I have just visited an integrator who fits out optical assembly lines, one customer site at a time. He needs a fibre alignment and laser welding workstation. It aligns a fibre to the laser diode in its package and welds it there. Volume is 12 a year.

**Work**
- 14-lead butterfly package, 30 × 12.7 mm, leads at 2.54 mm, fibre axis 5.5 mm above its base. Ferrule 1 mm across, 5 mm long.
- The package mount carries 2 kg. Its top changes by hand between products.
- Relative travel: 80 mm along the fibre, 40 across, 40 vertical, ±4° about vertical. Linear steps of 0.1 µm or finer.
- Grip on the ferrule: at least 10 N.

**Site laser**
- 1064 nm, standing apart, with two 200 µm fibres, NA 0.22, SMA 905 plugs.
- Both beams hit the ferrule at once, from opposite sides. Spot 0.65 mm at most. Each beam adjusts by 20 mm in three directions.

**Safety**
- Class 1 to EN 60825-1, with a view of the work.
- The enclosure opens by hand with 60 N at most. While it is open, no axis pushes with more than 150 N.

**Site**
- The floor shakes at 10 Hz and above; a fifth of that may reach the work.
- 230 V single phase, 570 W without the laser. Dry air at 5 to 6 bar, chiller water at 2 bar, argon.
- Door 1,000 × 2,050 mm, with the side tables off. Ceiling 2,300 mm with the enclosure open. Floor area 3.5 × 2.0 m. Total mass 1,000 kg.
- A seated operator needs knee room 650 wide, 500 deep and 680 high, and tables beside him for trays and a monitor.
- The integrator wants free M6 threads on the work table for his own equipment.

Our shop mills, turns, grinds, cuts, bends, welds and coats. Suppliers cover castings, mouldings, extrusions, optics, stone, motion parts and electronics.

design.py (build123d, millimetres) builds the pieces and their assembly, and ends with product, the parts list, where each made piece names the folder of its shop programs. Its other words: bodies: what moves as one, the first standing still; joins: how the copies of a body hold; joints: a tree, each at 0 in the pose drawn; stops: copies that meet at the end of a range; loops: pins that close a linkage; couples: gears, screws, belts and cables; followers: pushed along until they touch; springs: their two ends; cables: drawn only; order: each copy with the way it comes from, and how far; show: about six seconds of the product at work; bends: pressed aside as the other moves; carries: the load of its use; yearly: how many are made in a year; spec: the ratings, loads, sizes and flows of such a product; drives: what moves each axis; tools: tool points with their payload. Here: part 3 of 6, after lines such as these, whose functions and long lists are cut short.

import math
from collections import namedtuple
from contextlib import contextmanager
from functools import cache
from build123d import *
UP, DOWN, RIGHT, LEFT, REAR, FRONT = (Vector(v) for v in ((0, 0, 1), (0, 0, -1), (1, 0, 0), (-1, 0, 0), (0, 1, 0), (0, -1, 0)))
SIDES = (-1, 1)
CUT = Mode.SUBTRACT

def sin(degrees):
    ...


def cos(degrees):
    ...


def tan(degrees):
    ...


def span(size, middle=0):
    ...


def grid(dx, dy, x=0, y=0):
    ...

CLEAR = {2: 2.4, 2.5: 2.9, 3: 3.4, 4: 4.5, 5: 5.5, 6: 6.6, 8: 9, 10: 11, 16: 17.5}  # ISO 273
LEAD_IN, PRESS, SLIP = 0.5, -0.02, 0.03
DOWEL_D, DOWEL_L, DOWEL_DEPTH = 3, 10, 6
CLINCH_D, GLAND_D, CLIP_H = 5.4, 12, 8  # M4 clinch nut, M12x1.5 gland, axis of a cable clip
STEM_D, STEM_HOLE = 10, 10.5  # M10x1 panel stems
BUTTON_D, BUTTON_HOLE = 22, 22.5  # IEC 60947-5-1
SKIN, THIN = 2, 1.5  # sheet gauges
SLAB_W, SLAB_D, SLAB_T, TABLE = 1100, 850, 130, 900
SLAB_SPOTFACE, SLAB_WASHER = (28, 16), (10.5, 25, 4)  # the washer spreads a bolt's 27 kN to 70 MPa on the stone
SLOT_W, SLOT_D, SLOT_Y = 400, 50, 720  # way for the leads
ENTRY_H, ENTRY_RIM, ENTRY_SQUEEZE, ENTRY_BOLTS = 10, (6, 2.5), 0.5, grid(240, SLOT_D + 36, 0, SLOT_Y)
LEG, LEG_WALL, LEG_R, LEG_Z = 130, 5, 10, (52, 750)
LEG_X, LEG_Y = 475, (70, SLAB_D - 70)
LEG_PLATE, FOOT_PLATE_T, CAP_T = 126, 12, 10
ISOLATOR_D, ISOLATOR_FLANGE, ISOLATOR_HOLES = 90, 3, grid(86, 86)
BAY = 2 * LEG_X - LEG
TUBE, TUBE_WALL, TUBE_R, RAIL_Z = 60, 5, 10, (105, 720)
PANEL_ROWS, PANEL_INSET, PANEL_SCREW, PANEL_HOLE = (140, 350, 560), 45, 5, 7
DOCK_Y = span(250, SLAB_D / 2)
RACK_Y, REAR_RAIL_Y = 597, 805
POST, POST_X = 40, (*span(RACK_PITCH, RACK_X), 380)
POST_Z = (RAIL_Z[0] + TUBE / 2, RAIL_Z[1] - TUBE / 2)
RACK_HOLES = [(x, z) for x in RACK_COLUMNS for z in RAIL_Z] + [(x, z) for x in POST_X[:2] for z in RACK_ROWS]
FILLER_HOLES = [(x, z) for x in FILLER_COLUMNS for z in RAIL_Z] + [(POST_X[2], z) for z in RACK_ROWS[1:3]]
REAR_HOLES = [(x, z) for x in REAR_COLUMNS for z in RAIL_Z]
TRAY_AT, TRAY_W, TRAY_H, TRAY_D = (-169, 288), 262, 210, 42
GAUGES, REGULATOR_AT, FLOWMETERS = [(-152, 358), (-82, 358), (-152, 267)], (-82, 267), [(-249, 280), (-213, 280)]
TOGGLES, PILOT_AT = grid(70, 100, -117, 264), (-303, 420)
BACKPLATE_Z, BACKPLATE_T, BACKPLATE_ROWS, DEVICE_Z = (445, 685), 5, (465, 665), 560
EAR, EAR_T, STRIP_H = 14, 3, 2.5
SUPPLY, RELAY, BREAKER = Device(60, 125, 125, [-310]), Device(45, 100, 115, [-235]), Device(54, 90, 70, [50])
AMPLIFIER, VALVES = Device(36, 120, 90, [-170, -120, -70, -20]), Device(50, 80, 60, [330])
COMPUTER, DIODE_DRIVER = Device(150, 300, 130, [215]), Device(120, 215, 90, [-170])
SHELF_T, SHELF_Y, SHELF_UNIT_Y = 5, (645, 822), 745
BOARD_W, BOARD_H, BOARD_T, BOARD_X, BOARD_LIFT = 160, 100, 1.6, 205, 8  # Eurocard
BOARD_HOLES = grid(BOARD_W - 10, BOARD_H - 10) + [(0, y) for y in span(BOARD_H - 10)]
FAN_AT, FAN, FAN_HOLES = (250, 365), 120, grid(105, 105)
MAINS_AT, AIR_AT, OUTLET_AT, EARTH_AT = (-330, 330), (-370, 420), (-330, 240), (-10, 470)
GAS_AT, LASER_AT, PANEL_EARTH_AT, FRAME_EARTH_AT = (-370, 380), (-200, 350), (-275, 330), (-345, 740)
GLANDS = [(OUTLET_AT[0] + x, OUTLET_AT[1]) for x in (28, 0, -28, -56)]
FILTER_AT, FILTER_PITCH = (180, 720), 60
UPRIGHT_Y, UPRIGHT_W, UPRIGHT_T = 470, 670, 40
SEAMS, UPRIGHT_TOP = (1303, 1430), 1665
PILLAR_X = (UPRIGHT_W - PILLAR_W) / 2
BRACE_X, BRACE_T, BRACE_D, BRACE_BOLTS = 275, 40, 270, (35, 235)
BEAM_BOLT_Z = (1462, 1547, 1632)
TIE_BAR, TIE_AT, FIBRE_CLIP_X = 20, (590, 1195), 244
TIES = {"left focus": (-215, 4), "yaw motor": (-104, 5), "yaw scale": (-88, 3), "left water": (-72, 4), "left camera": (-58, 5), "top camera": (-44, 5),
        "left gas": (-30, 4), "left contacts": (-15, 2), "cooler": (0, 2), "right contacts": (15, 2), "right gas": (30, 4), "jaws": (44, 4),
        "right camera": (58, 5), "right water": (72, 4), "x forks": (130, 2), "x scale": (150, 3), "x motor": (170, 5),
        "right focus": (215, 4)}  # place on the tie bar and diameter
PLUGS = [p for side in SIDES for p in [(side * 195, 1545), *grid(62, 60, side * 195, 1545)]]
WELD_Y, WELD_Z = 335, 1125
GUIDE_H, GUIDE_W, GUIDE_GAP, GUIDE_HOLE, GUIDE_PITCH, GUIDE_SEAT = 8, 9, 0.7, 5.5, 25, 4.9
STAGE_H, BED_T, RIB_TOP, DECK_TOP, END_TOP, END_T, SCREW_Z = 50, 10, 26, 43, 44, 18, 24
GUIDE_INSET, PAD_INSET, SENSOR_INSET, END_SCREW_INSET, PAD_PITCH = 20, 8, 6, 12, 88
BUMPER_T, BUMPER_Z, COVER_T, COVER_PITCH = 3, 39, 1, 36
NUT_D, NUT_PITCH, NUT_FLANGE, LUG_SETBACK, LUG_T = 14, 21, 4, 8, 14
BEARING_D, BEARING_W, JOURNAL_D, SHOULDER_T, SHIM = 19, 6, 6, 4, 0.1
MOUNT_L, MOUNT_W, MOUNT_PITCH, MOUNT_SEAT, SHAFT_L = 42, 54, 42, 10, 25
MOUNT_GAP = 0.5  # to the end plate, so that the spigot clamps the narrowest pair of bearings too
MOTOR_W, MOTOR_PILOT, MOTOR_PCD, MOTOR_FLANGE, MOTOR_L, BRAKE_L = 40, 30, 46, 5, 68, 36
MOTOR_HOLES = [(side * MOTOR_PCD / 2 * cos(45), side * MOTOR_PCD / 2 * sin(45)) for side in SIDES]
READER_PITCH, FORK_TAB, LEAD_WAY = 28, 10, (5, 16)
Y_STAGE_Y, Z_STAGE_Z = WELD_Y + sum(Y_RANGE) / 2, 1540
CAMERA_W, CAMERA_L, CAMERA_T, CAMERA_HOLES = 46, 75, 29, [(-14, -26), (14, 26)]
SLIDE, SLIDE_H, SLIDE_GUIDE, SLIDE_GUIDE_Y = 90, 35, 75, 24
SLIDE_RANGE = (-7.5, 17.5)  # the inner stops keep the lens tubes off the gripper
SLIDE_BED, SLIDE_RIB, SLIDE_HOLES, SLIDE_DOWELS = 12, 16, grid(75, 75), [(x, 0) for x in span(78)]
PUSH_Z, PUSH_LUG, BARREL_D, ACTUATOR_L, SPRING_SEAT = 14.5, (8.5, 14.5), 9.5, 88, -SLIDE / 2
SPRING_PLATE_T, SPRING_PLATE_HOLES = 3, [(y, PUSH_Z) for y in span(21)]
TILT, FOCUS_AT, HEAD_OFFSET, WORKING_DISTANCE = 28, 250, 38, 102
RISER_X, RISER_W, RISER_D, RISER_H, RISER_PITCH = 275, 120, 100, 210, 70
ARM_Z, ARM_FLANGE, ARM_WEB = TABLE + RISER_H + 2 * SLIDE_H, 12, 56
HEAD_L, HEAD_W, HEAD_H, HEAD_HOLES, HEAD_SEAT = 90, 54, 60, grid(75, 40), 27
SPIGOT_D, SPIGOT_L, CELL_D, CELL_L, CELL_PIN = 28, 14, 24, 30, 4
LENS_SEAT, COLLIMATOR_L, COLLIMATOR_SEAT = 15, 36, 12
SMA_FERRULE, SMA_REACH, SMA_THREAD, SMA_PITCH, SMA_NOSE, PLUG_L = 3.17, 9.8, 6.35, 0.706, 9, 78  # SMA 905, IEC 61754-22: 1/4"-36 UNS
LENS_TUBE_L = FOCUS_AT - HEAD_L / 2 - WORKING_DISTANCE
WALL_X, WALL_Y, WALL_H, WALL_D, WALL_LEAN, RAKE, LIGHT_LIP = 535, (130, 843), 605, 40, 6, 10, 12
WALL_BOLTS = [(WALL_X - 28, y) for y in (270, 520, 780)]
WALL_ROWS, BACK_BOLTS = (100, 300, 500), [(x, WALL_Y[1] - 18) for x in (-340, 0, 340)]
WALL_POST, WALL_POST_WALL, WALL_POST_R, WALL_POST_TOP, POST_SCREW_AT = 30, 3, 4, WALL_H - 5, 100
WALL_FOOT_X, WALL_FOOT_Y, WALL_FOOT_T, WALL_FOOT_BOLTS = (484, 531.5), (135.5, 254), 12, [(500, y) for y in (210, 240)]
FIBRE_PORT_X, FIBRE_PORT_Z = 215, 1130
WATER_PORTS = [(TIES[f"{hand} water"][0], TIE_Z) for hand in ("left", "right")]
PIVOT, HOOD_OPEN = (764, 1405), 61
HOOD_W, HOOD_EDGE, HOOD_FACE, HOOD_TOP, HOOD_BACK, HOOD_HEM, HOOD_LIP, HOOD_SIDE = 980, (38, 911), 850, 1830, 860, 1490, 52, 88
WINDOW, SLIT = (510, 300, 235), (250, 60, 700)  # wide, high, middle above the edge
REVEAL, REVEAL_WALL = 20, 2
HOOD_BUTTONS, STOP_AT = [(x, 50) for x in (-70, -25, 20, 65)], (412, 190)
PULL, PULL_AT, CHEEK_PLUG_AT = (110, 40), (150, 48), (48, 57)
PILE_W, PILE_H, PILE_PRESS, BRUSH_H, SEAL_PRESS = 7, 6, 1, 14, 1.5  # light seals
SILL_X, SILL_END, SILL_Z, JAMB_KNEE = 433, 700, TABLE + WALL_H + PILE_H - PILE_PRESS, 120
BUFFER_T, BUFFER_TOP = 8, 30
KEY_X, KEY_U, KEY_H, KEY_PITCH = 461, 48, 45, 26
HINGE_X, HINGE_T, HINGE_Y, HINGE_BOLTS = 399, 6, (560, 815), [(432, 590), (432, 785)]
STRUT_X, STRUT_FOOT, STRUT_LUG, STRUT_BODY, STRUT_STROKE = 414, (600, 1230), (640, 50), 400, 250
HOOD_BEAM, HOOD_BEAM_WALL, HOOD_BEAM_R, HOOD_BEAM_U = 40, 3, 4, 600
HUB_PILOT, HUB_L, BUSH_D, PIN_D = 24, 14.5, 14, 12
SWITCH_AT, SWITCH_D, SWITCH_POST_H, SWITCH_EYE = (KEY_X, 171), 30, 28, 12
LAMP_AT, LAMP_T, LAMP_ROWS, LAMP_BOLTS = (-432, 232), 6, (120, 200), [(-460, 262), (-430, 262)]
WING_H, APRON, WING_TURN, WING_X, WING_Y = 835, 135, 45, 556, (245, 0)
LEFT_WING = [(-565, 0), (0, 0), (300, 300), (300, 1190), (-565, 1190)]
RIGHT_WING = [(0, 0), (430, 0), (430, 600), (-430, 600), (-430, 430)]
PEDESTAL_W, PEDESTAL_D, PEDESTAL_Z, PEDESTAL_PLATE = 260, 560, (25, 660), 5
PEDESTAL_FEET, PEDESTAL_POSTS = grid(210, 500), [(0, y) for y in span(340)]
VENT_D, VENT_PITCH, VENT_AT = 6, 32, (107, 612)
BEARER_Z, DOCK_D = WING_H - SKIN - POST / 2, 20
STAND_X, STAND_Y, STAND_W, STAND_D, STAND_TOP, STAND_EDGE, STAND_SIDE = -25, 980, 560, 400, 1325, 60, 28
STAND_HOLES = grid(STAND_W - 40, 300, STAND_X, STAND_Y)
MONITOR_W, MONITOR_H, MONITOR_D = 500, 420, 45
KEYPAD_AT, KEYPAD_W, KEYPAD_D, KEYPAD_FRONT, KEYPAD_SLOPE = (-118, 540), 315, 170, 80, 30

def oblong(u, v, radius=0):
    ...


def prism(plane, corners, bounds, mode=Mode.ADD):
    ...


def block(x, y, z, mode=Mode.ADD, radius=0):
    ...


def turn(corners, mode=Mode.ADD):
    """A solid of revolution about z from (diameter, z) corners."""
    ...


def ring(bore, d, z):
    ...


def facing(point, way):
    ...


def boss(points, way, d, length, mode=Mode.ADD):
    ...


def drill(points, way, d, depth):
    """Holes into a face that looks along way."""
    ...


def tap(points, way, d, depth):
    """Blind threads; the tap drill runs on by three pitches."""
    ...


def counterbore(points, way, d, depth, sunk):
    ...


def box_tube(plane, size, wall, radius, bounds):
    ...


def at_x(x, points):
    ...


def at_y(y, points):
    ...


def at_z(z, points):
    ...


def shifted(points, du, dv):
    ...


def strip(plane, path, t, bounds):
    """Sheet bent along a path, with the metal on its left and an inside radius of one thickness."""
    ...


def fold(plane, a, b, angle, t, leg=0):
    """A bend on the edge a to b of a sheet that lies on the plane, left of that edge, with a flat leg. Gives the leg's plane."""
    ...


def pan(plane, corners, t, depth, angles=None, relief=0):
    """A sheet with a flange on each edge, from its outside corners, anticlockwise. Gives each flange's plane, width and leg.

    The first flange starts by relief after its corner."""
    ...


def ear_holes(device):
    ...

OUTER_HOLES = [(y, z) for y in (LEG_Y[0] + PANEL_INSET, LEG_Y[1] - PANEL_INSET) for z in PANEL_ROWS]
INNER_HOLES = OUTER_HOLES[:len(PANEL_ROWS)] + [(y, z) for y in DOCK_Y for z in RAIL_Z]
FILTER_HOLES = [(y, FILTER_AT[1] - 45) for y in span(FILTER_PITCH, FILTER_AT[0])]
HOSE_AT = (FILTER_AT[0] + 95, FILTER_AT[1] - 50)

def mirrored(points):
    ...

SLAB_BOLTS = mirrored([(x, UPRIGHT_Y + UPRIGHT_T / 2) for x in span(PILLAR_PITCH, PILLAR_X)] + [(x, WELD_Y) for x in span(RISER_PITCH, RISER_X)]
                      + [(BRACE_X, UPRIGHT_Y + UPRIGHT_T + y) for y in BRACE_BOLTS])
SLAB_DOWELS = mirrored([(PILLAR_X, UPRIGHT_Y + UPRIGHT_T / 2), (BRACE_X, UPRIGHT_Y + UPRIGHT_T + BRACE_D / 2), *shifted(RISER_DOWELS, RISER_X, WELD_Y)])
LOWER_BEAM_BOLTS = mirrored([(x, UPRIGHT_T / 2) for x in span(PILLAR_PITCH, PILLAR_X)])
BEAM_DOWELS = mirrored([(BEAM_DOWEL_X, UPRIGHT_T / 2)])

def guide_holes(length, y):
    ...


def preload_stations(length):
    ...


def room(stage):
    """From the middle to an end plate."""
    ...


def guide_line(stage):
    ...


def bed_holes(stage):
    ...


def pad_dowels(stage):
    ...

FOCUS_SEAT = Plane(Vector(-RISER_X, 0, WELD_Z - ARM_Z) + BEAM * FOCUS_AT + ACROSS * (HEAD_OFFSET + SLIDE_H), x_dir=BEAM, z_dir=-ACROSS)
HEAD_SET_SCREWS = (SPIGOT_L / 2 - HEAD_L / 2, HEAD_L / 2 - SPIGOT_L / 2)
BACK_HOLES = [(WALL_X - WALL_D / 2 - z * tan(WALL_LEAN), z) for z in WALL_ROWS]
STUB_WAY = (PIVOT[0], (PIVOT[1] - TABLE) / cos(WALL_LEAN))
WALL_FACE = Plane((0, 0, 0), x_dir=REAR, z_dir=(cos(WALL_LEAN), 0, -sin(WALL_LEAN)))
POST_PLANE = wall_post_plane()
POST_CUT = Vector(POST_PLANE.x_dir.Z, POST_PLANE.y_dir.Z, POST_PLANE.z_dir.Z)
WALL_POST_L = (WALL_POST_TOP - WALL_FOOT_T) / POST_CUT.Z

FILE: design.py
@cache
def make_left_wall():
    """A pan that leans inward, with lips that trap the light. Its outer foot line is x = 0. Its corners are welded shut"""
    height = WALL_H / cos(WALL_LEAN)
    corners = [(WALL_Y[0], 0), (WALL_Y[1], 0), (WALL_Y[1], height), (WALL_Y[0] + WALL_H * tan(RAKE), height)]
    with BuildPart() as wall:
        _, _, top, front = pan(WALL_FACE, corners, SKIN, WALL_D, [90 + WALL_LEAN, 90, 90 - WALL_LEAN, 90], relief=WALL_FOOT_Y[1] - WALL_Y[0] - 2 * SKIN)
        for (flange, width, leg), margin in ((top, 12), (front, 105)):
            for end in ((0, margin), (width - margin, width)):
                prism(flange, oblong(end, (leg - SKIN, leg)), (0, SKIN), CUT)
            fold(flange, (width - margin, leg), (margin, leg), -90, SKIN, LIGHT_LIP)
        prism(flange, [(0, leg - SKIN), (margin - SKIN, leg - SKIN), (1.5, leg + 11)], (0, SKIN))  # below the lip it widens to meet the hood's pile
        drill([WALL_FACE.from_local_coords(STUB_WAY)], -WALL_FACE.z_dir, 34, SKIN)
        drill([POST_PLANE.from_local_coords((0, -WALL_POST / 2 - SKIN, POST_SCREW_AT))], -POST_PLANE.y_dir, CLEAR[5], SKIN)
        drill([(WALL_X - x, y, 0) for x, y in WALL_BOLTS], DOWN, 8, SKIN)
        drill([(WALL_X - x, WALL_Y[1], z) for x, z in BACK_HOLES], REAR, CLINCH_D, SKIN)
    return wall.part


def make_right_wall():
    with BuildPart() as wall:
        mirror(make_left_wall(), Plane.YZ)
    return wall.part


@cache
def make_wall_post():
    """100 N at its top gives 25 MPa and about 2 mm. Its ends are parallel, so that it serves either side."""
    with BuildPart() as post:
        box_tube(Plane.XY, WALL_POST, WALL_POST_WALL, WALL_POST_R, span(WALL_POST_L + WALL_POST))
        for end in SIDES:
            split(bisect_by=Plane((0, 0, end * WALL_POST_L / 2), z_dir=POST_CUT * -end))
            drill([(0, -end * WALL_POST / 2, end * POST_SCREW_AT)], FRONT * end, 5, WALL_POST_WALL)
    return post.part


@cache
def make_wall_foot():
    with BuildPart() as foot:
        block(WALL_FOOT_X, WALL_FOOT_Y, span(WALL_FOOT_T), radius=3)
        drill(at_z(WALL_FOOT_T / 2, WALL_FOOT_BOLTS), UP, CLEAR[8], WALL_FOOT_T)
    return foot.part


@cache
def make_wall_liner():
    """Dark anodised sheet that takes up stray beams."""
    front, rear, low, high = WALL_Y[0] + WALL_POST + 2 * SKIN, WALL_Y[1] - 8, WALL_FOOT_T + 2, WALL_H - 6
    with BuildPart() as liner:
        prism(Plane.YZ, [(front + low * tan(RAKE), low, 3), (rear, low, 3), (rear, high, 3), (front + high * tan(RAKE), high, 3)], span(COVER_T))
        drill([(COVER_T / 2, *STUB_WAY)], RIGHT, 34, COVER_T)
    return liner.part


SIDE_BRUSH_Y = (SILL_END - 2 * PILE_W, WALL_Y[1] + SKIN)


@cache
def make_side_brush():
    """Behind the hood's sill, where the cheek swings past the wall."""
    low = WALL_H - BRUSH_H
    with BuildPart() as brush:
        prism(Plane.XZ, [(WALL_X - low * tan(WALL_LEAN), low), (HOOD_W / 2, low), (HOOD_W / 2, WALL_H), (WALL_X - WALL_H * tan(WALL_LEAN), WALL_H)],
              span(SIDE_BRUSH_Y[1] - SIDE_BRUSH_Y[0]))
    return brush.part


def make_back_brush():
    with BuildPart() as brush:
        block(span(HOOD_W - 1), (SKIN, HOOD_BACK - SKIN - WALL_Y[1] + PILE_PRESS), (WALL_H - BRUSH_H, WALL_H))
    return brush.part


def make_back_wall():
    top, foot = WALL_X - WALL_H * tan(WALL_LEAN), WALL_X - WALL_D - 1
    face = Plane((0, SKIN, 0), x_dir=RIGHT, z_dir=FRONT)
    with BuildPart() as wall:
        prism(face, [(-WALL_X + 1, 3 * SKIN), (-foot, 3 * SKIN), (-foot, 2 * SKIN), (foot, 2 * SKIN), (foot, 3 * SKIN), (WALL_X - 1, 3 * SKIN),
                     (top, WALL_H), (-top, WALL_H)], (0, SKIN))
        fold(face, (-foot, 2 * SKIN), (foot, 2 * SKIN), 90, SKIN, 25)
        drill(at_y(0, mirrored(BACK_HOLES)), FRONT, 5, SKIN)
        drill(at_y(0, mirrored([(FIBRE_PORT_X, FIBRE_PORT_Z - TABLE)])), FRONT, BUTTON_HOLE, SKIN)
        drill(at_y(0, shifted(WATER_PORTS, 0, -TABLE)), FRONT, STEM_HOLE, SKIN)
        drill(at_z(0, shifted(BACK_BOLTS, 0, -WALL_Y[1])), DOWN, 8, SKIN)
    return wall.part


@cache
def make_right_hinge_post():
    """A plate with a bent foot; it carries the hood's pivot and the gas spring."""
    face, (front, rear) = Plane.YZ.offset(-HINGE_T), HINGE_Y
    (y, z), strut = (PIVOT[0], PIVOT[1] - TABLE), (STRUT_FOOT[0], STRUT_FOOT[1] - TABLE)
    with BuildPart() as post:
        prism(face, [(front, 2 * HINGE_T), (rear, 2 * HINGE_T), (rear, z + 30, 20), (y - 25, z + 30, 20), (front, strut[1] + 30, 20)], (0, HINGE_T))
        fold(face, (front, 2 * HINGE_T), (rear, 2 * HINGE_T), 90, HINGE_T, 44)
        drill([(0, y, z)], RIGHT, CLEAR[10], HINGE_T)
        drill([(0, *strut)], RIGHT, 8, HINGE_T)
        drill(at_z(0, shifted(HINGE_BOLTS, -HINGE_X, 0)), DOWN, 10, HINGE_T)
    return post.part


def make_left_hinge_post():
    with BuildPart() as post:
        mirror(make_right_hinge_post(), Plane.YZ)
    return post.part


STUB_L = HOOD_W / 2 - 1.2 - HINGE_X


@cache
def make_pivot_stub():
    with BuildPart() as stub:
        turn([(0, 0), (27, 0), (28, LEAD_IN), (28, STUB_L - LEAD_IN), (27, STUB_L), (0, STUB_L)])
        tap([(0, 0, 0)], DOWN, 10, 22)
        tap([(0, 0, STUB_L)], UP, 10, 22)
    return stub.part


# The hood's pieces are drawn shut, about the pivot.
FACE = Plane((0, HOOD_EDGE[0] - PIVOT[0], HOOD_EDGE[1] - PIVOT[1]), x_dir=RIGHT, z_dir=(0, -cos(RAKE), sin(RAKE)))


def on_face(up, inward=0):
    point = FACE.from_local_coords((0, up, -inward))
    return point.Y, point.Z


def up_to(z, inward=HOOD_SIDE):
    """How far up the face that height is reached, so far inward of it."""
    return (z - HOOD_EDGE[1] + inward * sin(RAKE)) / cos(RAKE)


def hood_profile():
    brow, top, back = on_face(HOOD_FACE), HOOD_TOP - PIVOT[1], HOOD_BACK - PIVOT[0]
    return [(back, HOOD_HEM - PIVOT[1]), (back, top), (brow[0] + top - brow[1], top), brow, on_face(0), on_face(0, HOOD_LIP)]


KEY_HOLES = mirrored([(KEY_X, u) for u in span(KEY_PITCH, KEY_U)])


def make_hood_skin():
    with BuildPart() as skin:
        strip(Plane.YZ, hood_profile(), SKIN, span(HOOD_W))
        for width, height, middle in (WINDOW, SLIT):
            prism(FACE, oblong(span(width), span(height, middle), 8), (-SKIN, 0), CUT)
        drill([FACE.from_local_coords(p) for p in (*HOOD_BUTTONS, STOP_AT)], FACE.z_dir, BUTTON_HOLE, SKIN)
        drill([FACE.from_local_coords(p) for p in KEY_HOLES], FACE.z_dir, CLEAR[4], SKIN)
    return skin.part


@cache
def make_hood_cheek():
    hem, (up, inward) = HOOD_HEM - PIVOT[1], PULL_AT
    heel, corner = (on_face(up_to(z), HOOD_SIDE) for z in (TABLE + 2, HOOD_HEM))
    first, *bends, last = hood_profile()
    with BuildPart() as cheek:
        prism(Plane.YZ, [first, *[(*bend, 2 * SKIN) for bend in bends], last, heel, (*corner, 10), (-55, hem, 10), (-26, -26, 24),
                         (26, -26, 24), (55, hem, 10)], span(SKIN))
        prism(Plane.YZ, [(*on_face(u, v), 4) for u, v in oblong(span(PULL[0], up), span(PULL[1], inward))], span(SKIN), CUT)
        drill([(SKIN / 2, 0, 0)], RIGHT, HUB_PILOT + 0.3, SKIN)
        drill([(SKIN / 2, *on_face(*CHEEK_PLUG_AT))], RIGHT, BUTTON_HOLE, SKIN)
    return cheek.part


JAMB_X = HOOD_W / 2 + SKIN - PILE_W


@cache
def make_hood_jamb():
    """Inside the cheek, over the leaning wall's front flange and outside its lip."""
    top = up_to(SILL_Z + SKIN)
    with BuildPart() as jamb:
        prism(Plane.XY, [(JAMB_X, BUFFER_TOP), (HOOD_W / 2, BUFFER_TOP), (HOOD_W / 2, top), (SILL_X, top), (JAMB_X, JAMB_KNEE)], span(SKIN))
    return jamb.part


@cache
def make_jamb_pile():
    edge = [(SILL_X, up_to(SILL_Z)), (JAMB_X, JAMB_KNEE), (JAMB_X, up_to(TABLE, HOOD_SIDE + PILE_H))]
    with BuildPart() as pile:
        prism(Plane.XY, edge + shifted(edge[::-1], PILE_W, 0), span(PILE_H))
    return pile.part


@cache
def make_hood_sill():
    """It roofs the slot between cheek and wall."""
    with BuildPart() as sill:
        block((SILL_X, HOOD_W / 2), (on_face(up_to(SILL_Z + SKIN), HOOD_SIDE)[0], SILL_END - PIVOT[0]), span(SKIN))
    return sill.part


@cache
def make_sill_pile():
    """It lies on the wall's top, and turns outward onto the side brush."""
    end = SILL_END - PIVOT[0]
    with BuildPart() as pile:
        block((SILL_X, SILL_X + PILE_W), (on_face(up_to(SILL_Z), HOOD_SIDE + PILE_H)[0], end), span(PILE_H))
        block((SILL_X, HOOD_W / 2), (end - PILE_W, end), span(PILE_H))
    return pile.part


@cache
def make_hood_buffer():
    """The shut hood stands on it, and it closes the gap under the cheek."""
    ends = (HOOD_LIP + 2, HOOD_SIDE)
    with BuildPart() as buffer:
        prism(Plane.YZ, [*[on_face(up_to(TABLE, v), v) for v in ends], *[on_face(BUFFER_TOP, v) for v in ends[::-1]]], span(BUFFER_T))
    return buffer.part


@cache
def make_cheek_plug():
    with BuildPart() as plug:
        turn([(0, -9), (BUTTON_D, -9), (BUTTON_D, 0), (29, 0), (29, 6, 4), (0, 6)])
    return plug.part


def reveal(length):
    """The window lies sunk behind a welded frame of this tube."""
    with BuildPart() as tube:
        block(span(length), span(REVEAL), span(REVEAL))
        block(span(length), span(REVEAL - 2 * REVEAL_WALL), span(REVEAL - 2 * REVEAL_WALL), CUT)
    return tube.part


@cache
def make_window_rail():
    return reveal(WINDOW[0] + 2 * REVEAL)


@cache
def make_window_stile():
    return reveal(WINDOW[1])


ROOF_Y = (hood_profile()[2][0] + 12, HOOD_BACK - PIVOT[0] - 12)


def make_roof_liner():
    with BuildPart() as liner:
        block(span(HOOD_W - 16), span(ROOF_Y[1] - ROOF_Y[0]), (-COVER_T, 0), radius=3)
    return liner.part


@cache
def make_cheek_liner():
    low, top = SILL_Z - PIVOT[1] + 35, HOOD_TOP - PIVOT[1] - 10  # what is below lies in the shade of the wall's lip
    with BuildPart() as liner:
        prism(Plane.YZ, oblong(ROOF_Y, (low, top), 3), span(COVER_T))
    return liner.part


@cache
def make_hood_hub():
    with BuildPart() as hub:
        turn([(BUSH_D + 1, 0), (HUB_PILOT, 0), (HUB_PILOT, SKIN), (46, SKIN), (46, SKIN + 4), (26, SKIN + 4), (26, HUB_L - LEAD_IN), (25, HUB_L),
              (BUSH_D, HUB_L), (BUSH_D, LEAD_IN)])
    return hub.part


@cache
def make_hood_bush():
    with BuildPart() as bush:
        turn([(PIN_D + 0.05, -1), (20, -1), (20, 0), (BUSH_D + 0.04, 0), (BUSH_D + 0.04, 14), (PIN_D + 0.05, 14)])
    return bush.part


@cache
def make_hood_beam():
    """It leads the gas springs' thrust into the cheeks."""
    with BuildPart() as beam:
        box_tube(Plane.YZ, HOOD_BEAM, HOOD_BEAM_WALL, HOOD_BEAM_R, span(HOOD_W))
    return beam.part


@cache
def make_strut_lug():
    (up, inward), root = STRUT_LUG, HOOD_BEAM_U + HOOD_BEAM / 2
    with BuildPart() as lug:
        prism(Plane.YZ, [on_face(root, SKIN), on_face(up + 60, SKIN), (*on_face(up + 14, inward + 16), 10), (*on_face(root, inward + 16), 10)],
              span(HINGE_T))
        drill([(HINGE_T / 2, *on_face(up, inward))], RIGHT, 8, HINGE_T)
    return lug.part


@cache
def make_strut_spacer():
    with BuildPart() as spacer:
        ring(10.2, 16, (0, STRUT_X - HINGE_X - 5))
    return spacer.part


def pane(width, height):
    with BuildPart() as glazing:
        block(span(width + 30), span(height + 30), (-5, 0), radius=10)
    return glazing.part


def make_window():
    return pane(*WINDOW[:2])


def make_slit_window():
    return pane(*SLIT[:2])


def make_hood_seal():
    """Glued inside the lip, between the buffers. The slab bends its free edge by more than the locked hood can lift."""
    reach = (HOOD_EDGE[1] - TABLE + SEAL_PRESS + SKIN * cos(RAKE)) / sin(RAKE)
    with BuildPart() as seal:
        block(span(HOOD_W - 2 * BUFFER_T), (SKIN, SKIN + 6), (-reach, -8))
    return seal.part


@cache
def make_pull():
    with BuildPart() as pull:
        block(span(PULL[0] + 12), span(PULL[1] + 12), (0, 2), radius=8)
        block(span(PULL[0] - 0.4), span(PULL[1] - 0.4), (-16, 0), radius=4)
        block(span(PULL[0] - 5), span(PULL[1] - 5), (-14, 2), CUT, 3)
    return pull.part


@cache
def make_push_button():
    with BuildPart() as button:
        turn([(0, -28), (BUTTON_D, -28), (BUTTON_D, 0), (29, 0), (28, 6), (23, 6), (23, 11, 2), (0, 11)])
    return button.part


@cache
def make_fibre_coupler():
    with BuildPart() as coupler:
        turn([(0, -28), (BUTTON_D, -28), (BUTTON_D, 0), (32, 0), (32, 4), (17, 4), (17, 18), (12, 18), (12, 6), (0, 6)])
    return coupler.part


def make_stop_button():
    with BuildPart() as button:
        turn([(0, -28), (BUTTON_D, -28), (BUTTON_D, 0), (29, 0), (29, 10), (22, 10), (22, 17), (40, 17), (40, 34, 9), (0, 34)])
    return button.part


@cache
def make_interlock_key():
    """Its end, a floating armature, lies on the switch's magnet."""
    ends = [(v, SKIN - (SWITCH_AT[1] - SWITCH_D / 2 - HOOD_EDGE[0] - (KEY_U + v) * sin(RAKE)) / cos(RAKE)) for v in span(KEY_H)]
    with BuildPart() as key:
        prism(Plane.YZ, [(KEY_H / 2, 0), (-KEY_H / 2, 0), *ends], span(38))
        fillet(key.edges().filter_by(Axis.Z), 4)
        drill([(0, y, 0) for y in span(KEY_PITCH)], UP, 4, 10)
    return key.part


@cache
def make_safety_switch():
    with BuildPart() as switch:
        block(span(40), span(SWITCH_D), (0, 38), radius=3)
        drill([(0, -SWITCH_D / 2, SWITCH_EYE)], FRONT, 20, 3)
        counterbore([(0, 0, 38)], UP, 6, 38, 14)
    return switch.part


@cache
def make_switch_post():
    with BuildPart() as post:
        ring(CLEAR[6], 20, (0, SWITCH_POST_H))
    return post.part


HOOD = Pos(0, *PIVOT) * Rot(-HOOD_OPEN, 0, 0)
STRUT_TOP = (HOOD * Pos(0, *on_face(*STRUT_LUG))).position
STRUT_LINE = STRUT_TOP - Vector(0, *STRUT_FOOT)


def strut_eye(z):
    boss([(-4.8, 0, z)], RIGHT, 20, 9.6)
    drill([(4.8, 0, z)], RIGHT, 10.1, 9.6)


@cache
def make_strut_tube():
    gland = STRUT_BODY - 20
    with BuildPart() as tube:
        turn([(0, 8), (8, 8), (8, 22), (22, 22), (22, STRUT_BODY), (10.1, STRUT_BODY), (10.1, gland), (19, gland), (19, gland - 12 - STRUT_STROKE),
              (0, gland - 12 - STRUT_STROKE)])
        strut_eye(0)
    return tube.part


@cache
def make_strut_rod():
    gland, end = STRUT_BODY - 20, STRUT_LINE.length
    with BuildPart() as rod:
        turn([(0, gland - 12), (18.9, gland - 12), (18.9, gland), (10, gland), (10, end - 22), (8, end - 22), (8, end - 8), (0, end - 8)])
        strut_eye(end)
    return rod.part


def make_lamp_bracket():
    with BuildPart() as bracket:
        strip(Plane.YZ, [(0, LAMP_ROWS[1] + 28), (0, 0), (52, 0)], LAMP_T, (-42, 15))
        drill([(0, 0, z) for z in LAMP_ROWS], FRONT, CLEAR[4], LAMP_T)
        drill(at_z(0, shifted(LAMP_BOLTS, -LAMP_AT[0], -LAMP_AT[1])), DOWN, CLEAR[6], LAMP_T)
    return bracket.part


def make_lamp_holder():
    with BuildPart() as holder:
        block(span(30), (-30, 0), (LAMP_ROWS[0] - 22, LAMP_ROWS[1] + 28), radius=5)
        drill([(0, 0, z) for z in LAMP_ROWS], REAR, 4, 10)
    return holder.part


# ======== Wing tables

WINGS = {side: Pos(side * WING_X, y, 0) * Rot(0, 0, -side * WING_TURN) for side, y in zip(SIDES, WING_Y)}


def wing_top(side, corners):
    """A deep pan; its slanting apron is bolted to the frame. Its top is z = 0."""
    pan(Plane((0, 0, 0), x_dir=RIGHT, z_dir=DOWN), [(x, -y) for x, y in corners[::-1]], SKIN, APRON)
    docks = [(WINGS[side].inverse() * Pos(side * WING_X, y, RAIL_Z[1] - WING_H)).position for y in DOCK_Y]
    drill(docks, (-side * cos(WING_TURN), -sin(WING_TURN), 0), 10, SKIN)


def make_left_wing():
    with BuildPart() as wing:
        wing_top(-1, LEFT_WING)
        drill(at_z(0, STAND_HOLES), UP, CLINCH_D, SKIN)
    return wing.part


def make_right_wing():
    with BuildPart() as wing:
        wing_top(1, RIGHT_WING)
    return wing.part


@cache
def make_dock_boss():
    length = WING_X - BAY / 2 - TUBE
    with BuildPart() as stud:
        ring(0, DOCK_D, (0, length))
        tap([(0, 0, length)], UP, 8, 18)
    return stud.part


def bearer(length, stations):
    with BuildPart() as tube:
        box_tube(Plane.YZ, POST, TUBE_WALL, TUBE_R, span(length))
        drill([(side * x, POST / 2, 0) for side in SIDES for x in stations], REAR, 10, POST)
    return tube.part


@cache
def make_long_bearer():
    return bearer(780, (170, 265))


@cache
def make_short_bearer():
    return bearer(530, (130,))


@cache
def make_wing_post():
    bolt = BEARER_Z - PEDESTAL_Z[1]
    with BuildPart() as post:
        box_tube(Plane.XY, POST, TUBE_WALL, TUBE_R, (0, bolt + 17))
        drill([(0, POST / 2, bolt)], REAR, 10, POST)
    return post.part


@cache
def make_pedestal_half():
    x, y = PEDESTAL_W / 2, PEDESTAL_D / 2
    with BuildPart() as half:
        strip(Plane.XY, [(THIN - x, -y), (x, -y), (x, y)], THIN, (0, PEDESTAL_Z[1] - PEDESTAL_Z[0] - 2 * PEDESTAL_PLATE))
        drill([(VENT_AT[0] - column * VENT_PITCH, -y, VENT_AT[1] - row * VENT_PITCH) for column in range(2) for row in range(4)], FRONT, VENT_D, THIN)
    return half.part

@cache
def make_pedestal_plate():
    with BuildPart() as plate:
        block(span(PEDESTAL_W), span(PEDESTAL_D), (0, PEDESTAL_PLATE), radius=2)
        drill(at_z(0, PEDESTAL_FEET), DOWN, 6, PEDESTAL_PLATE)
    return plate.part


STAND_H = STAND_TOP - SKIN - WING_H


@cache
def make_stand_side():
    with BuildPart() as side:
        pan(Plane.YZ, oblong(span(STAND_D - 10), (0, STAND_H)), SKIN, STAND_SIDE)
        drill([(x - STAND_X + STAND_W / 2 - 5, y - STAND_Y, 0) for x, y in STAND_HOLES[:2]], DOWN, 5, SKIN)
    return side.part


def make_stand_shelf():
    with BuildPart() as shelf:
        pan(Plane((0, 0, 0), x_dir=RIGHT, z_dir=DOWN), oblong(span(STAND_W), span(STAND_D)), SKIN, STAND_EDGE)
    return shelf.part


SCREEN = (span(MONITOR_W - 100), (85, MONITOR_H - 42))


def make_monitor():
    """A flat panel on a foot. Its front is y = 0."""
    with BuildPart() as monitor:
        prism(Plane.XZ, oblong(span(MONITOR_W), (40, MONITOR_H), 8), (-MONITOR_D, 0))
        prism(Plane.XZ, oblong(*SCREEN, 15), (-14, 0), CUT)
        boss([(x, 0, 62) for x in (130, 150, 170, 190)], FRONT, 8, 2)
        block(span(70), (MONITOR_D - 5, MONITOR_D + 15), (0, 240))
        block(span(260), (-60, 130), (0, 8), radius=20)
    return monitor.part


def make_screen():
    with BuildPart() as screen:
        prism(Plane.XZ, oblong(*[(low + 2, high - 2) for low, high in SCREEN], 13), (-14, -8))
    return screen.part


KEY_FACE = Plane((0, 0, KEYPAD_FRONT), x_dir=RIGHT, z_dir=(0, -sin(KEYPAD_SLOPE), cos(KEYPAD_SLOPE)))


def make_keypad():
    with BuildPart() as keypad:
        prism(Plane.YZ, [(0, 0), (KEYPAD_D, 0), (KEYPAD_D, KEYPAD_FRONT + KEYPAD_D * tan(KEYPAD_SLOPE), 4), (0, KEYPAD_FRONT, 4)], span(KEYPAD_W))
        boss([KEY_FACE.from_local_coords((122, 75))], KEY_FACE.z_dir, 26, 12)
    return keypad.part


@cache
def make_key():
    with BuildPart() as key:
        block(span(22), span(18), (0, 6), radius=3)
    return key.part


# ======== Where each copy goes, in the order of assembly

PLACES, STANDARD, BODIES, STEPS = {}, {}, {"frame": []}, [[]]
JOINS, JOINTS, STOPS, LOOPS, COUPLES, FOLLOWERS, DRIVES, SPRINGS, BENDS, TOOLS = ([] for _ in range(10))
NORMS = {"Cap": "ISO4762", "Button": "ISO7380", "Set": "ISO4026"}


def listed(vector):
    return [round(v, 5) for v in vector]


def posed(point, x, z):
    return Plane(point, x_dir=x, z_dir=z).location


def join(names, others, how):
    JOINS.extend([name, other, how] for name in names for other in others)


class Site:
    """A frame on one body, in which copies are placed."""

    def __init__(self, at, body="frame"):
        self.at, self.body = at, body

    def sub(self, place=Pos(), body=None):
        return Site(self.at * place, body or self.body)

    def point(self, point=(0, 0, 0)):
        return listed((self.at * Pos(Vector(point))).position)

    def way(self, way):
        return listed((self.at * Pos(Vector(way))).position - self.at.position)

    def pin(self, point):
        return self.body, self.point(point)

    def port(self, point, way, clear):
        """Where a lead ends, and how far it runs straight from there."""
        return [self.pin(point), self.pin(Vector(point) + way * clear)]

    def add(self, piece, place=Pos()):
        PLACES.setdefault(piece, []).append(self.at * place)
        name = f"{piece}-{len(PLACES[piece])}"
        BODIES.setdefault(self.body, []).append(name)
        return name

    def put(self, names, way=UP, travel=100, then=()):
        """One step. Seen from its place outward, it moves by travel along way, and then by any further moves."""
        way_in = {"path": [self.way(move) for move in (way * travel, *then)]} if then else {"from": self.way(way), "travel": travel}
        STEPS[-1].append({"put": names, **(way_in if STEPS[-1] else {})})
        return names

    def fit(self, piece, *places, **way_in):
        return self.put([self.add(piece, place) for place in places or [Pos()]], **way_in)

    def each(self, piece, points, way=UP, travel=60, then=()):
        return self.fit(piece, *[facing(point, way) for point in points], way=way, travel=travel, then=then)

    def screws(self, kind, d, length, points, way=UP, then=()):
        piece = f"{kind} screw M{d}x{length}"
        STANDARD[piece] = {"bought": f"{NORMS[kind]} M{d}x{length}"}
        return self.each(piece, points, way, length + (2 if then else 40), then)

    @contextmanager
    def group(self, name, way=UP, travel=150, then=()):
        STEPS.append([])
        yield
        steps = STEPS.pop()
        STEPS[-1].append({"group": name, "steps": steps})
        self.put([f"@{name}"], way, travel, then)

    def joint(self, name, kind, axis, at=(0, 0, 0), **words):
        JOINTS.append({"name": name, "type": kind, "on": self.body, "moves": name, "at": self.point(at), "axis": self.way(axis), **words})
        return self.sub(body=name)


def stop(joint, at, *between):
    STOPS.append({"joint": joint, "at": at, "between": list(between)})


def panel_parts(site, piece, points, nut="Stem nut"):
    """Through a sheet whose outer face is z = 0, with a nut behind."""
    names = site.fit(piece, *[Pos(*point) for point in points], travel=60)
    site.each(nut, at_z(-SKIN, points), DOWN, 30)
    return names


def earth_tag(site):
    """On a spot that is masked from the coat."""
    site.fit("Toothed washer")
    site.fit("Earth tag", Pos(0, 0, 0.5))


def bearing(name, fixed, moving, place, way):
    return fixed.put([fixed.add(f"{name} outer ring", place), moving.add(f"{name} inner ring", place)], way, 50)


WORLD = Site(Pos())
SLAB = WORLD.sub(Pos(0, 0, TABLE))
BACKPLATE = WORLD.sub(posed((0, RACK_Y + POST + BACKPLATE_T, DEVICE_Z), LEFT, REAR))
SHELF = WORLD.sub(Pos(0, 0, POST_Z[0] + SHELF_T))


def build_frame():
    legs, sides = {}, {}
    for side in SIDES:
        with WORLD.group(f"trestle {side}", RIGHT * side):
            front = WORLD.fit("Leg", Pos(side * LEG_X, LEG_Y[0], LEG_Z[0]))
            sides[side] = WORLD.fit("Side rail", *[Pos(side * (BAY + TUBE) / 2, SLAB_D / 2, z) * Rot(0, 0, 90 + 90 * side) for z in RAIL_Z], way=REAR)
            legs[side] = front + WORLD.fit("Leg", Pos(side * LEG_X, LEG_Y[1], LEG_Z[0]) * Rot(0, 0, 180), way=REAR)
            join(sides[side], legs[side], "weld")
            join(WORLD.each("Dock boss", [(side * (BAY / 2 + TUBE), y, RAIL_Z[1]) for y in DOCK_Y], RIGHT * side, 120), sides[side][1:], "weld")
            for leg, y in zip(legs[side], LEG_Y):
                join(WORLD.fit("Foot plate", Pos(side * LEG_X, y, LEG_Z[0] - FOOT_PLATE_T), way=DOWN, travel=30), [leg], "weld")
                join(WORLD.fit("Leg cap", Pos(side * LEG_X, y, LEG_Z[1])), [leg], "weld")
        if side < 0:
            with WORLD.group("rack frame", RIGHT):
                fronts = WORLD.fit("Front rail", Pos(0, RACK_Y + TUBE / 2, RAIL_Z[0]))
                posts = WORLD.fit("Rack post", *[Pos(x, RACK_Y + POST / 2, POST_Z[0]) for x in POST_X])
                fronts = fronts + WORLD.fit("Front rail", Pos(0, RACK_Y + TUBE / 2, RAIL_Z[1]))
            rears = WORLD.fit("Rear rail", *[Pos(0, REAR_RAIL_Y, z) * Rot(0, 0, 180) for z in RAIL_Z], way=RIGHT)
    join(posts, fronts, "weld")  # MIG throughout the frame
    for side in SIDES:
        join(rears, legs[side][1:], "weld")
        for rail, other in zip(fronts, sides[side]):
            join([rail], [other], "weld")
    join(SHELF.fit("Shelf", Pos(0, 0, -SHELF_T), way=REAR, travel=250), [fronts[0], rears[0]], "weld")
    corners = [(side * LEG_X, y) for side in SIDES for y in LEG_Y]
    for k, (x, y) in enumerate(corners):
        with WORLD.group(f"foot {k + 1}", DOWN, 60):
            WORLD.fit("Levelling foot", Pos(x, y, 0))
            WORLD.fit("Foot nut", Pos(x, y, LEG_Z[0] - FOOT_PLATE_T - 14.8))
    WORLD.each("Isolator", at_z(LEG_Z[1] + CAP_T, corners), travel=100)
    WORLD.screws("Button", 5, 12, [p for corner in corners for p in at_z(LEG_Z[1] + CAP_T + ISOLATOR_FLANGE, shifted(ISOLATOR_HOLES, *corner))])


def build_rack():
    for piece, unit in (("Computer", COMPUTER), ("Diode driver", DIODE_DRIVER)):
        bay = SHELF.sub(Pos(unit.x[0], SHELF_UNIT_Y) * Rot(0, 0, 90))
        bay.fit(piece, way=RIGHT, travel=250)
        bay.screws("Button", 4, 8, at_z(EAR_T, ear_holes(unit)))
    earth_tag(SHELF.sub(Pos(*FRAME_EARTH_AT)))
    SHELF.screws("Button", 4, 8, at_z(1.5, [FRAME_EARTH_AT]))
    with WORLD.group("electrics", REAR, 300):
        WORLD.fit("Backplate", Pos(0, RACK_Y + POST, 0))
        for piece, unit in (("Power supply", SUPPLY), ("Safety relay", RELAY), ("Servo amplifier", AMPLIFIER), ("Drive contactor", BREAKER),
                            ("Valve block", VALVES)):
            BACKPLATE.fit(piece, *[Pos(-x, 0) for x in unit.x], travel=140)
            BACKPLATE.screws("Button", 4, 8, [(-x, v, EAR_T) for x in unit.x for _, v in ear_holes(unit)])
        board = BACKPLATE.sub(Pos(-BOARD_X, 0))
        board.each("Board spacer", at_z(0, BOARD_HOLES))
        board.fit("Driver board", Pos(0, 0, BOARD_LIFT))
        board.screws("Cap", 3, 16, at_z(BOARD_LIFT + BOARD_T, BOARD_HOLES))
        earth = BACKPLATE.sub(Pos(-EARTH_AT[0], EARTH_AT[1] - DEVICE_Z))
        earth_tag(earth)
        earth.screws("Button", 4, 8, [(0, 0, 1.5)])
    WORLD.screws("Button", PANEL_SCREW, 10, [(x, RACK_Y + POST + BACKPLATE_T, z) for x in POST_X for z in BACKPLATE_ROWS], REAR)
    with WORLD.group("filter panel", RIGHT):
        WORLD.fit("Left knee panel", Pos(-BAY / 2, 0, 0))
        WORLD.each("Grommet", [(THIN - BAY / 2, *HOSE_AT)], RIGHT, 80)
        WORLD.fit("Air filter", Pos(THIN - BAY / 2, *FILTER_AT), way=RIGHT)
        WORLD.screws("Button", 6, 12, at_x(-BAY / 2, FILTER_HOLES), LEFT)
    with WORLD.group("air panel", FRONT):
        panel = WORLD.fit("Rack panel", Pos(0, RACK_Y, 0))
        join(WORLD.fit("Gauge tray", posed((TRAY_AT[0], RACK_Y + TRAY_D, TRAY_AT[1]), RIGHT, FRONT), way=REAR), panel, "weld")
        tray = WORLD.sub(posed((0, RACK_Y + TRAY_D - SKIN, 0), RIGHT, FRONT))
        for point in GAUGES:
            tray.put([tray.add("Gauge", Pos(*point)), tray.add("Gauge dial", Pos(*point))])
        tray.each("Stem nut", at_z(-SKIN, GAUGES), DOWN, 30)
        for piece, points in (("Regulator", [REGULATOR_AT]), ("Flowmeter", FLOWMETERS), ("Toggle valve", TOGGLES)):
            panel_parts(tray, piece, points)
        panel_parts(WORLD.sub(posed((0, RACK_Y - SKIN, 0), RIGHT, FRONT)), "Pilot lamp", [PILOT_AT])
    WORLD.fit("Filler panel", Pos(0, RACK_Y, 0), way=FRONT)
    WORLD.screws("Button", PANEL_SCREW, 8, at_y(RACK_Y - SKIN, RACK_HOLES + FILLER_HOLES), FRONT)
    back = REAR_RAIL_Y + TUBE / 2
    with WORLD.group("rear cover", REAR):
        WORLD.fit("Rear panel", Pos(0, back, 0))
        WORLD.fit("Fan", posed((FAN_AT[0], back, FAN_AT[1]), RIGHT, FRONT), way=FRONT)
        WORLD.screws("Button", 4, 12, at_y(back + SKIN, shifted(FAN_HOLES, *FAN_AT)), REAR)
        outside = WORLD.sub(posed((0, back + SKIN, 0), LEFT, REAR))
        panel_parts(outside, "Mains inlet", [(-MAINS_AT[0], MAINS_AT[1])], "Ring nut")
        panel_parts(outside, "Air inlet", [(-AIR_AT[0], AIR_AT[1])])
        earth = WORLD.sub(facing(*at_y(back, [PANEL_EARTH_AT]), FRONT))
        earth.screws("Button", 4, 10, [(0, 0, -SKIN)], DOWN)
        earth_tag(earth)
        earth.fit("Earth nut", Pos(0, 0, 1.5))
        panel_parts(outside, "Gas inlet", [(-GAS_AT[0], GAS_AT[1])])
        panel_parts(outside, "Laser socket", [(-LASER_AT[0], LASER_AT[1])], "Ring nut")
        panel_parts(outside, "Gland", [(-x, z) for x, z in GLANDS], "Gland nut")
    WORLD.screws("Button", PANEL_SCREW, 8, at_y(back + SKIN, REAR_HOLES), REAR)
    WORLD.fit("Right knee panel", Pos(BAY / 2, 0, 0), way=LEFT)
    for side in SIDES:
        WORLD.screws("Button", PANEL_SCREW, 8, at_x(side * (BAY / 2 - THIN), INNER_HOLES), LEFT * side)
        WORLD.fit("Outer panel", Pos(side * (LEG_X + (LEG + THIN) / 2), 0, 0), way=RIGHT * side)
        WORLD.screws("Button", PANEL_SCREW, 8, at_x(side * (LEG_X + LEG / 2 + THIN), OUTER_HOLES), RIGHT * side)


def build_upright():
    with SLAB.group("slab"):
        join(SLAB.fit("Slab"), [f"Isolator-{k}" for k in range(1, 5)], "rests")
        join(SLAB.each("Beam dowel", at_z(-14, SLAB_DOWELS)), ["Slab-1"], "glue")  # epoxy, set from a jig
        SLAB.fit("Pillar", *[Pos(side * PILLAR_X, UPRIGHT_Y + UPRIGHT_T / 2) for side in SIDES])
        SLAB.fit("Brace", *[Pos(side * BRACE_X, UPRIGHT_Y + UPRIGHT_T) for side in SIDES], travel=20, then=[REAR * 400])
        SLAB.fit("Riser", *[Pos(side * RISER_X, WELD_Y) for side in SIDES])
        SLAB.each("Slab washer", at_z(SLAB_SPOTFACE[1] - SLAB_T, SLAB_BOLTS), DOWN)
        SLAB.screws("Cap", 10, 140, at_z(SLAB_SPOTFACE[1] - SLAB_WASHER[2] - SLAB_T, SLAB_BOLTS), DOWN)
    SLAB.put([SLAB.add(piece, Pos(0, SLOT_Y)) for piece in ("Cable entry", "Entry seal")])
    SLAB.screws("Button", 6, 20, at_z(ENTRY_H, ENTRY_BOLTS))
    upright = WORLD.sub(Pos(0, UPRIGHT_Y, 0))
    beam = upright.fit("Lower beam", Pos(0, 0, SEAMS[0]), way=FRONT)
    upright.screws("Cap", 10, 100, at_z(SEAMS[0] + 80, LOWER_BEAM_BOLTS))
    join(upright.each("Beam dowel", at_z(SEAMS[1] - 14, BEAM_DOWELS)), beam, "press")
    upright.fit("Upper beam", Pos(0, 0, Z_STAGE_Z), travel=260)
    upright.screws("Cap", 16, 50, at_y(18, mirrored([(BRACE_X, z) for z in BEAM_BOLT_Z])), FRONT)
    upright.screws("Button", 8, 12, at_y(0, PLUGS), FRONT)
    join(upright.fit("Cable clip 6", *[Pos(side * FIBRE_CLIP_X, UPRIGHT_T / 2, UPRIGHT_TOP) for side in SIDES]), [latest("Upper beam")], "glue")
    bar = WORLD.fit("Tie bar", Pos(0, *TIE_AT), way=REAR, travel=250)
    for side in SIDES:
        WORLD.screws("Cap", 6, 50, [(side * (BRACE_X + BRACE_T / 2), *TIE_AT)], RIGHT * side)
    for x, d in TIES.values():
        join(WORLD.fit(f"Cable clip {d}", Pos(x, TIE_AT[0], TIE_AT[1] + TIE_BAR / 2)), bar, "glue")


def dowels(site, points, piece):
    """Pressed into that copy, whose face is z = 0. What rides on bearings gets them on the bench, so that no race bears the press."""
    join(site.each("Dowel", at_z(-DOWEL_DEPTH, points), UP, 40), [piece], "press")


def latest(piece):
    return f"{piece}-{len(PLACES[piece])}"


def guides(fixed, moving, length, y, z):
    for angle in (0, 180):
        place = Rot(0, 0, angle) * Pos(0, y, z)
        fixed.put([fixed.add(f"Fixed rail {length}", place), moving.add(f"Moving rail {length}", place)], travel=40)
    fixed.screws("Cap", 3, 10, at_z(z + GUIDE_SEAT, guide_holes(length, y - GUIDE_HOLE)))


def preload(moving, length, y, z):
    moving.screws("Set", 3, 10, [(x, -y - GUIDE_W - 10, z + GUIDE_H / 2) for x in preload_stations(length)], FRONT)


def screw_stage(fixed, stage, name, travel, speed, motor="Servo"):
    """Builds a stage on the bench and bolts it down. Gives the site on its carriage's pads."""
    line, edge, end = guide_line(stage), stage.width / 2 - SENSOR_INSET, room(stage)
    moving = fixed.joint(name, "slide", RIGHT, (0, 0, RIB_TOP), range=list(travel)).sub(Pos(-sum(travel) / 2, 0, 0))
    rotor, pads = fixed.joint(f"{name} screw", "hinge", RIGHT, (end, 0, SCREW_Z)), moving.sub(Pos(0, 0, STAGE_H))

    def axial(x, way=RIGHT):
        return posed((x, 0, SCREW_Z), REAR, way)

    with fixed.group(f"{name} stage"):
        fixed.fit(f"{stage.name} stage bed")
        fixed.fit("Read head", Pos(0, edge, BED_T))
        fixed.fit("Fork sensor", *[Pos(x, -edge, BED_T) for x in span(stage.travel)])
        fixed.screws("Cap", 3, 10, at_z(BED_T + 4, [(x, edge) for x in span(READER_PITCH)] + [(x, FORK_TAB - edge) for x in span(stage.travel)]))
        guides(fixed, moving, stage.guide, line, RIB_TOP)
        with fixed.group(f"{name} carriage"):
            carriage = moving.fit(f"{stage.name} stage carriage")
            dowels(pads, pad_dowels(stage), *carriage)
            join(moving.fit(f"{stage.name} scale", Pos(0, edge, RIB_TOP), way=DOWN), carriage, "glue")
            join(moving.fit("Flag pin", Pos(0, -edge, RIB_TOP - 8), way=DOWN), carriage, "press")
            lug = stage.carriage / 2 - LUG_SETBACK
            screw, nut = fixed.put([rotor.add(f"{stage.name} ball screw", axial(0)), moving.add(f"{stage.name} ball nut", axial(lug))], RIGHT, 3 * end)
            moving.screws("Cap", 3, 12, [(lug + NUT_FLANGE, y, SCREW_Z) for y in span(NUT_PITCH)], RIGHT)
        moving.screws("Cap", 4, 16, at_z(STAGE_H - 6, guide_holes(stage.guide, line + GUIDE_HOLE)))
        preload(moving, stage.guide, line, RIB_TOP)
        for side, limit in zip(SIDES, travel):
            with fixed.group(f"{name} end {side}", RIGHT * side, 60):
                plate = fixed.fit(f"{stage.name} end plate", Rot(0, 0, 90 - 90 * side) * Pos(end, 0, 0))
                bumper = fixed.fit("Bumper", facing((side * end, 0, BUMPER_Z), RIGHT * side), way=LEFT * side, travel=20)
            join(bumper, plate, "glue")
            stop(name, limit, *carriage, *bumper)
            for k in range(2 if side > 0 else 1):
                if k:  # between the outer rings, so that the lock nut preloads the pair
                    fixed.fit("Screw shim", axial(end + SHOULDER_T + BEARING_W), way=RIGHT)
                place = axial(side * (end + SHOULDER_T + k * (BEARING_W + SHIM)), RIGHT * side)
                outer, inner = bearing("Screw bearing", fixed, rotor, place, RIGHT * side)
                join([inner], [screw], "press")
                join([outer], plate, "press")
        fixed.screws("Cap", 4, 30, at_z(END_TOP - 12, grid(2 * end + END_T, stage.width - 2 * END_SCREW_INSET)))
        lock = rotor.fit("Lock nut", axial(end + SHOULDER_T + 2 * BEARING_W + SHIM), way=RIGHT, travel=30)
        join(lock, [screw], "glue")  # thread locker
        mount = end + END_T + MOUNT_GAP
        face = mount + MOUNT_L
        fixed.fit("Motor mount", axial(mount), way=RIGHT)
        fixed.screws("Cap", 4, 20, [(mount + MOUNT_SEAT, y, SCREW_Z) for y in span(MOUNT_PITCH)], RIGHT)
        coupling = rotor.fit("Coupling", axial(end + END_T + 6), way=RIGHT)
        case, shaft = fixed.put([fixed.add(f"{motor} case", axial(face)), rotor.add(f"{motor} shaft", axial(face - SHAFT_L))], RIGHT)
        join(coupling, [screw, shaft], "clamp")
        fixed.sub(axial(face)).screws("Cap", 4, 12, at_z(MOTOR_FLANGE, MOTOR_HOLES))
        fixed.fit(f"{stage.name} stage cover", Pos(0, 0, END_TOP))
        fixed.screws("Button", 3, 6, at_z(END_TOP + COVER_T, grid(2 * end + END_T, COVER_PITCH)))
    fixed.screws("Cap", 5, 14, at_z(BED_T - 4, bed_holes(stage)))
    COUPLES.append({"follows": rotor.body, "drive": name, "ratio": -360, "between": [screw, nut], "unit": True})
    # 0.095 N m on a lead of 1 gives 500 N; the amplifier holds it to what the screw bears for good.
    DRIVES.append({"joint": name, "by": [case, shaft], "rated": 300, "peak": 500, "speed": speed, "brake": motor != "Servo"})
    return pads


def head_slide(fixed, name, dowelled=True):
    """Builds a slide in place. Gives the site on its carriage."""
    moving = fixed.joint(name, "slide", RIGHT, (0, 0, SLIDE_RIB), range=list(SLIDE_RANGE))
    top = moving.sub(Pos(0, 0, SLIDE_H))
    bed = fixed.fit("Slide bed")
    fixed.screws("Cap", 4, 16, at_z(SLIDE_BED - 5, SLIDE_HOLES))
    guides(fixed, moving, SLIDE_GUIDE, SLIDE_GUIDE_Y, SLIDE_RIB)
    actuator = fixed.put([fixed.add("Actuator", facing((SLIDE / 2, 0, PUSH_Z), RIGHT)),
                          moving.add("Actuator plunger", facing((PUSH_LUG[1], 0, PUSH_Z), RIGHT))], RIGHT, 40)
    fixed.screws("Set", 4, 4, [(SLIDE / 2 - 6, 0, PUSH_Z + BARREL_D / 2 + 4)])
    with fixed.group(f"{name} carriage", travel=100):
        carriage = moving.fit("Slide carriage")
        if dowelled:
            dowels(top.sub(Rot(0, 0, 90)), SLIDE_DOWELS, *carriage)
        pad = moving.each("Thrust pad", [(PUSH_LUG[1] - 4, 0, PUSH_Z)], RIGHT)
    join(pad, carriage, "glue")
    join(pad, actuator[1:], "magnet")
    moving.screws("Cap", 4, 12, at_z(SLIDE_H - 5, guide_holes(SLIDE_GUIDE, SLIDE_GUIDE_Y + GUIDE_HOLE)))
    preload(moving, SLIDE_GUIDE, SLIDE_GUIDE_Y, SLIDE_RIB)
    spring = fixed.fit("Return spring", facing((SPRING_SEAT, 0, PUSH_Z), RIGHT), way=LEFT, travel=70)
    with fixed.group(f"{name} spring plate", LEFT, 60):
        fixed.fit("Spring plate", Pos(SPRING_SEAT, 0))
        fixed.each("Spring guide", [(SPRING_SEAT, 0, PUSH_Z)], RIGHT)
        fixed.screws("Button", 3, 10, [(SPRING_SEAT - SPRING_PLATE_T, 0, PUSH_Z)], LEFT)
    fixed.screws("Button", 3, 10, at_x(SPRING_SEAT - SPRING_PLATE_T, SPRING_PLATE_HOLES), LEFT)
    for limit in SLIDE_RANGE:
        stop(name, limit, *carriage, *bed)
    SPRINGS.append({"copy": spring[0], "from": [fixed.body, fixed.point((SPRING_SEAT, 0, PUSH_Z))], "to": [name, fixed.point((PUSH_LUG[0], 0, PUSH_Z))]})
    # The spring gives 40 to 66 N; the lead screw locks itself.
    DRIVES.append({"joint": name, "by": actuator, "rated": 90, "peak": 110, "speed": 2, "brake": False})
    return top


def build_head(side, hand):
    """Gives the beds of its three slides, its upper end and its camera."""
    turned = Rot(0, 0, 90 - 90 * side)
    cross = SLAB.sub(Pos(side * RISER_X, WELD_Y, RISER_H) * turned)
    dowels(cross, SLIDE_DOWELS, f"Riser-{SIDES.index(side) + 1}")
    along = head_slide(cross, f"{hand} head x").sub(Rot(0, 0, -90 * side))
    foot = head_slide(along, f"{hand} head y").sub(Rot(0, 0, 90 * side))
    focus = foot.sub(FOCUS_SEAT.location)
    with foot.group(f"{hand} arm", travel=100):
        dowels(focus, SLIDE_DOWELS, *foot.fit("Head arm"))
    foot.screws("Cap", 4, 20, at_z(ARM_FLANGE, SLIDE_HOLES))
    beam = head_slide(focus, f"{hand} focus", dowelled=False).sub(Pos(0, 0, HEAD_OFFSET))
    body = beam.sub(turned)
    camera = body.sub(posed((0, -HEAD_W / 2, 0), DOWN, FRONT))
    lower, upper = beam.sub(facing((-HEAD_L / 2, 0, 0), LEFT)), beam.sub(facing((HEAD_L / 2, 0, 0), RIGHT))
    with beam.group(f"{hand} head", travel=60):
        housing = body.fit("Head body")
        join(body.fit("Cell pin", Pos(CELL_PIN - CELL_L / 2, 0, CELL_D / 2 - 2)), housing, "press")
        beam.fit("Dichroic cell", posed((-CELL_L / 2, 0, 0), UP * side, RIGHT), way=RIGHT * side)
        tube = lower.fit("Lens tube")
        for piece, z in (("Focus lens", 0), ("Lens ring", 6), ("Cover glass", 9), ("Lens ring", 11.5)):
            lower.fit(piece, Pos(0, 0, LENS_TUBE_L - LENS_SEAT + z), travel=30)
        with upper.group(f"{hand} collimator"):
            upper.fit("Collimator tube")
            for piece, z in (("Collimator lens", 6), ("Collimator ring", 9)):
                upper.fit(piece, Pos(0, 0, COLLIMATOR_SEAT - SPIGOT_L - z), way=DOWN, travel=30)
        beam.screws("Set", 4, 8, [(0, 0, CELL_D / 2 + 7.98)] + [(x, 0, SPIGOT_D / 2 + 7.98) for x in HEAD_SET_SCREWS])
        join(upper.fit("Fibre socket", Pos(0, 0, COLLIMATOR_L)), [latest("Collimator tube")], "glue")  # thread locker
        upper.put([upper.add(piece, Pos(0, 0, COLLIMATOR_L + SMA_NOSE)) for piece in ("Fibre plug", "Union nut")])
        with camera.group(f"{hand} camera"):
            case = camera.fit("Head camera")
            join(camera.fit("Camera lens", way=DOWN), case, "glue")  # thread locker, once it is focused
        camera.screws("Cap", 3, 30, at_z(CAMERA_T - 4, CAMERA_HOLES))
    beam.screws("Cap", 4, 35, at_z(HEAD_SEAT - HEAD_OFFSET, HEAD_HOLES))
    TOOLS.append({"on": tube[0], "at": [0, WELD_Y, WELD_Z], "payload_kg": 0})
    return cross, along, focus, upper, camera
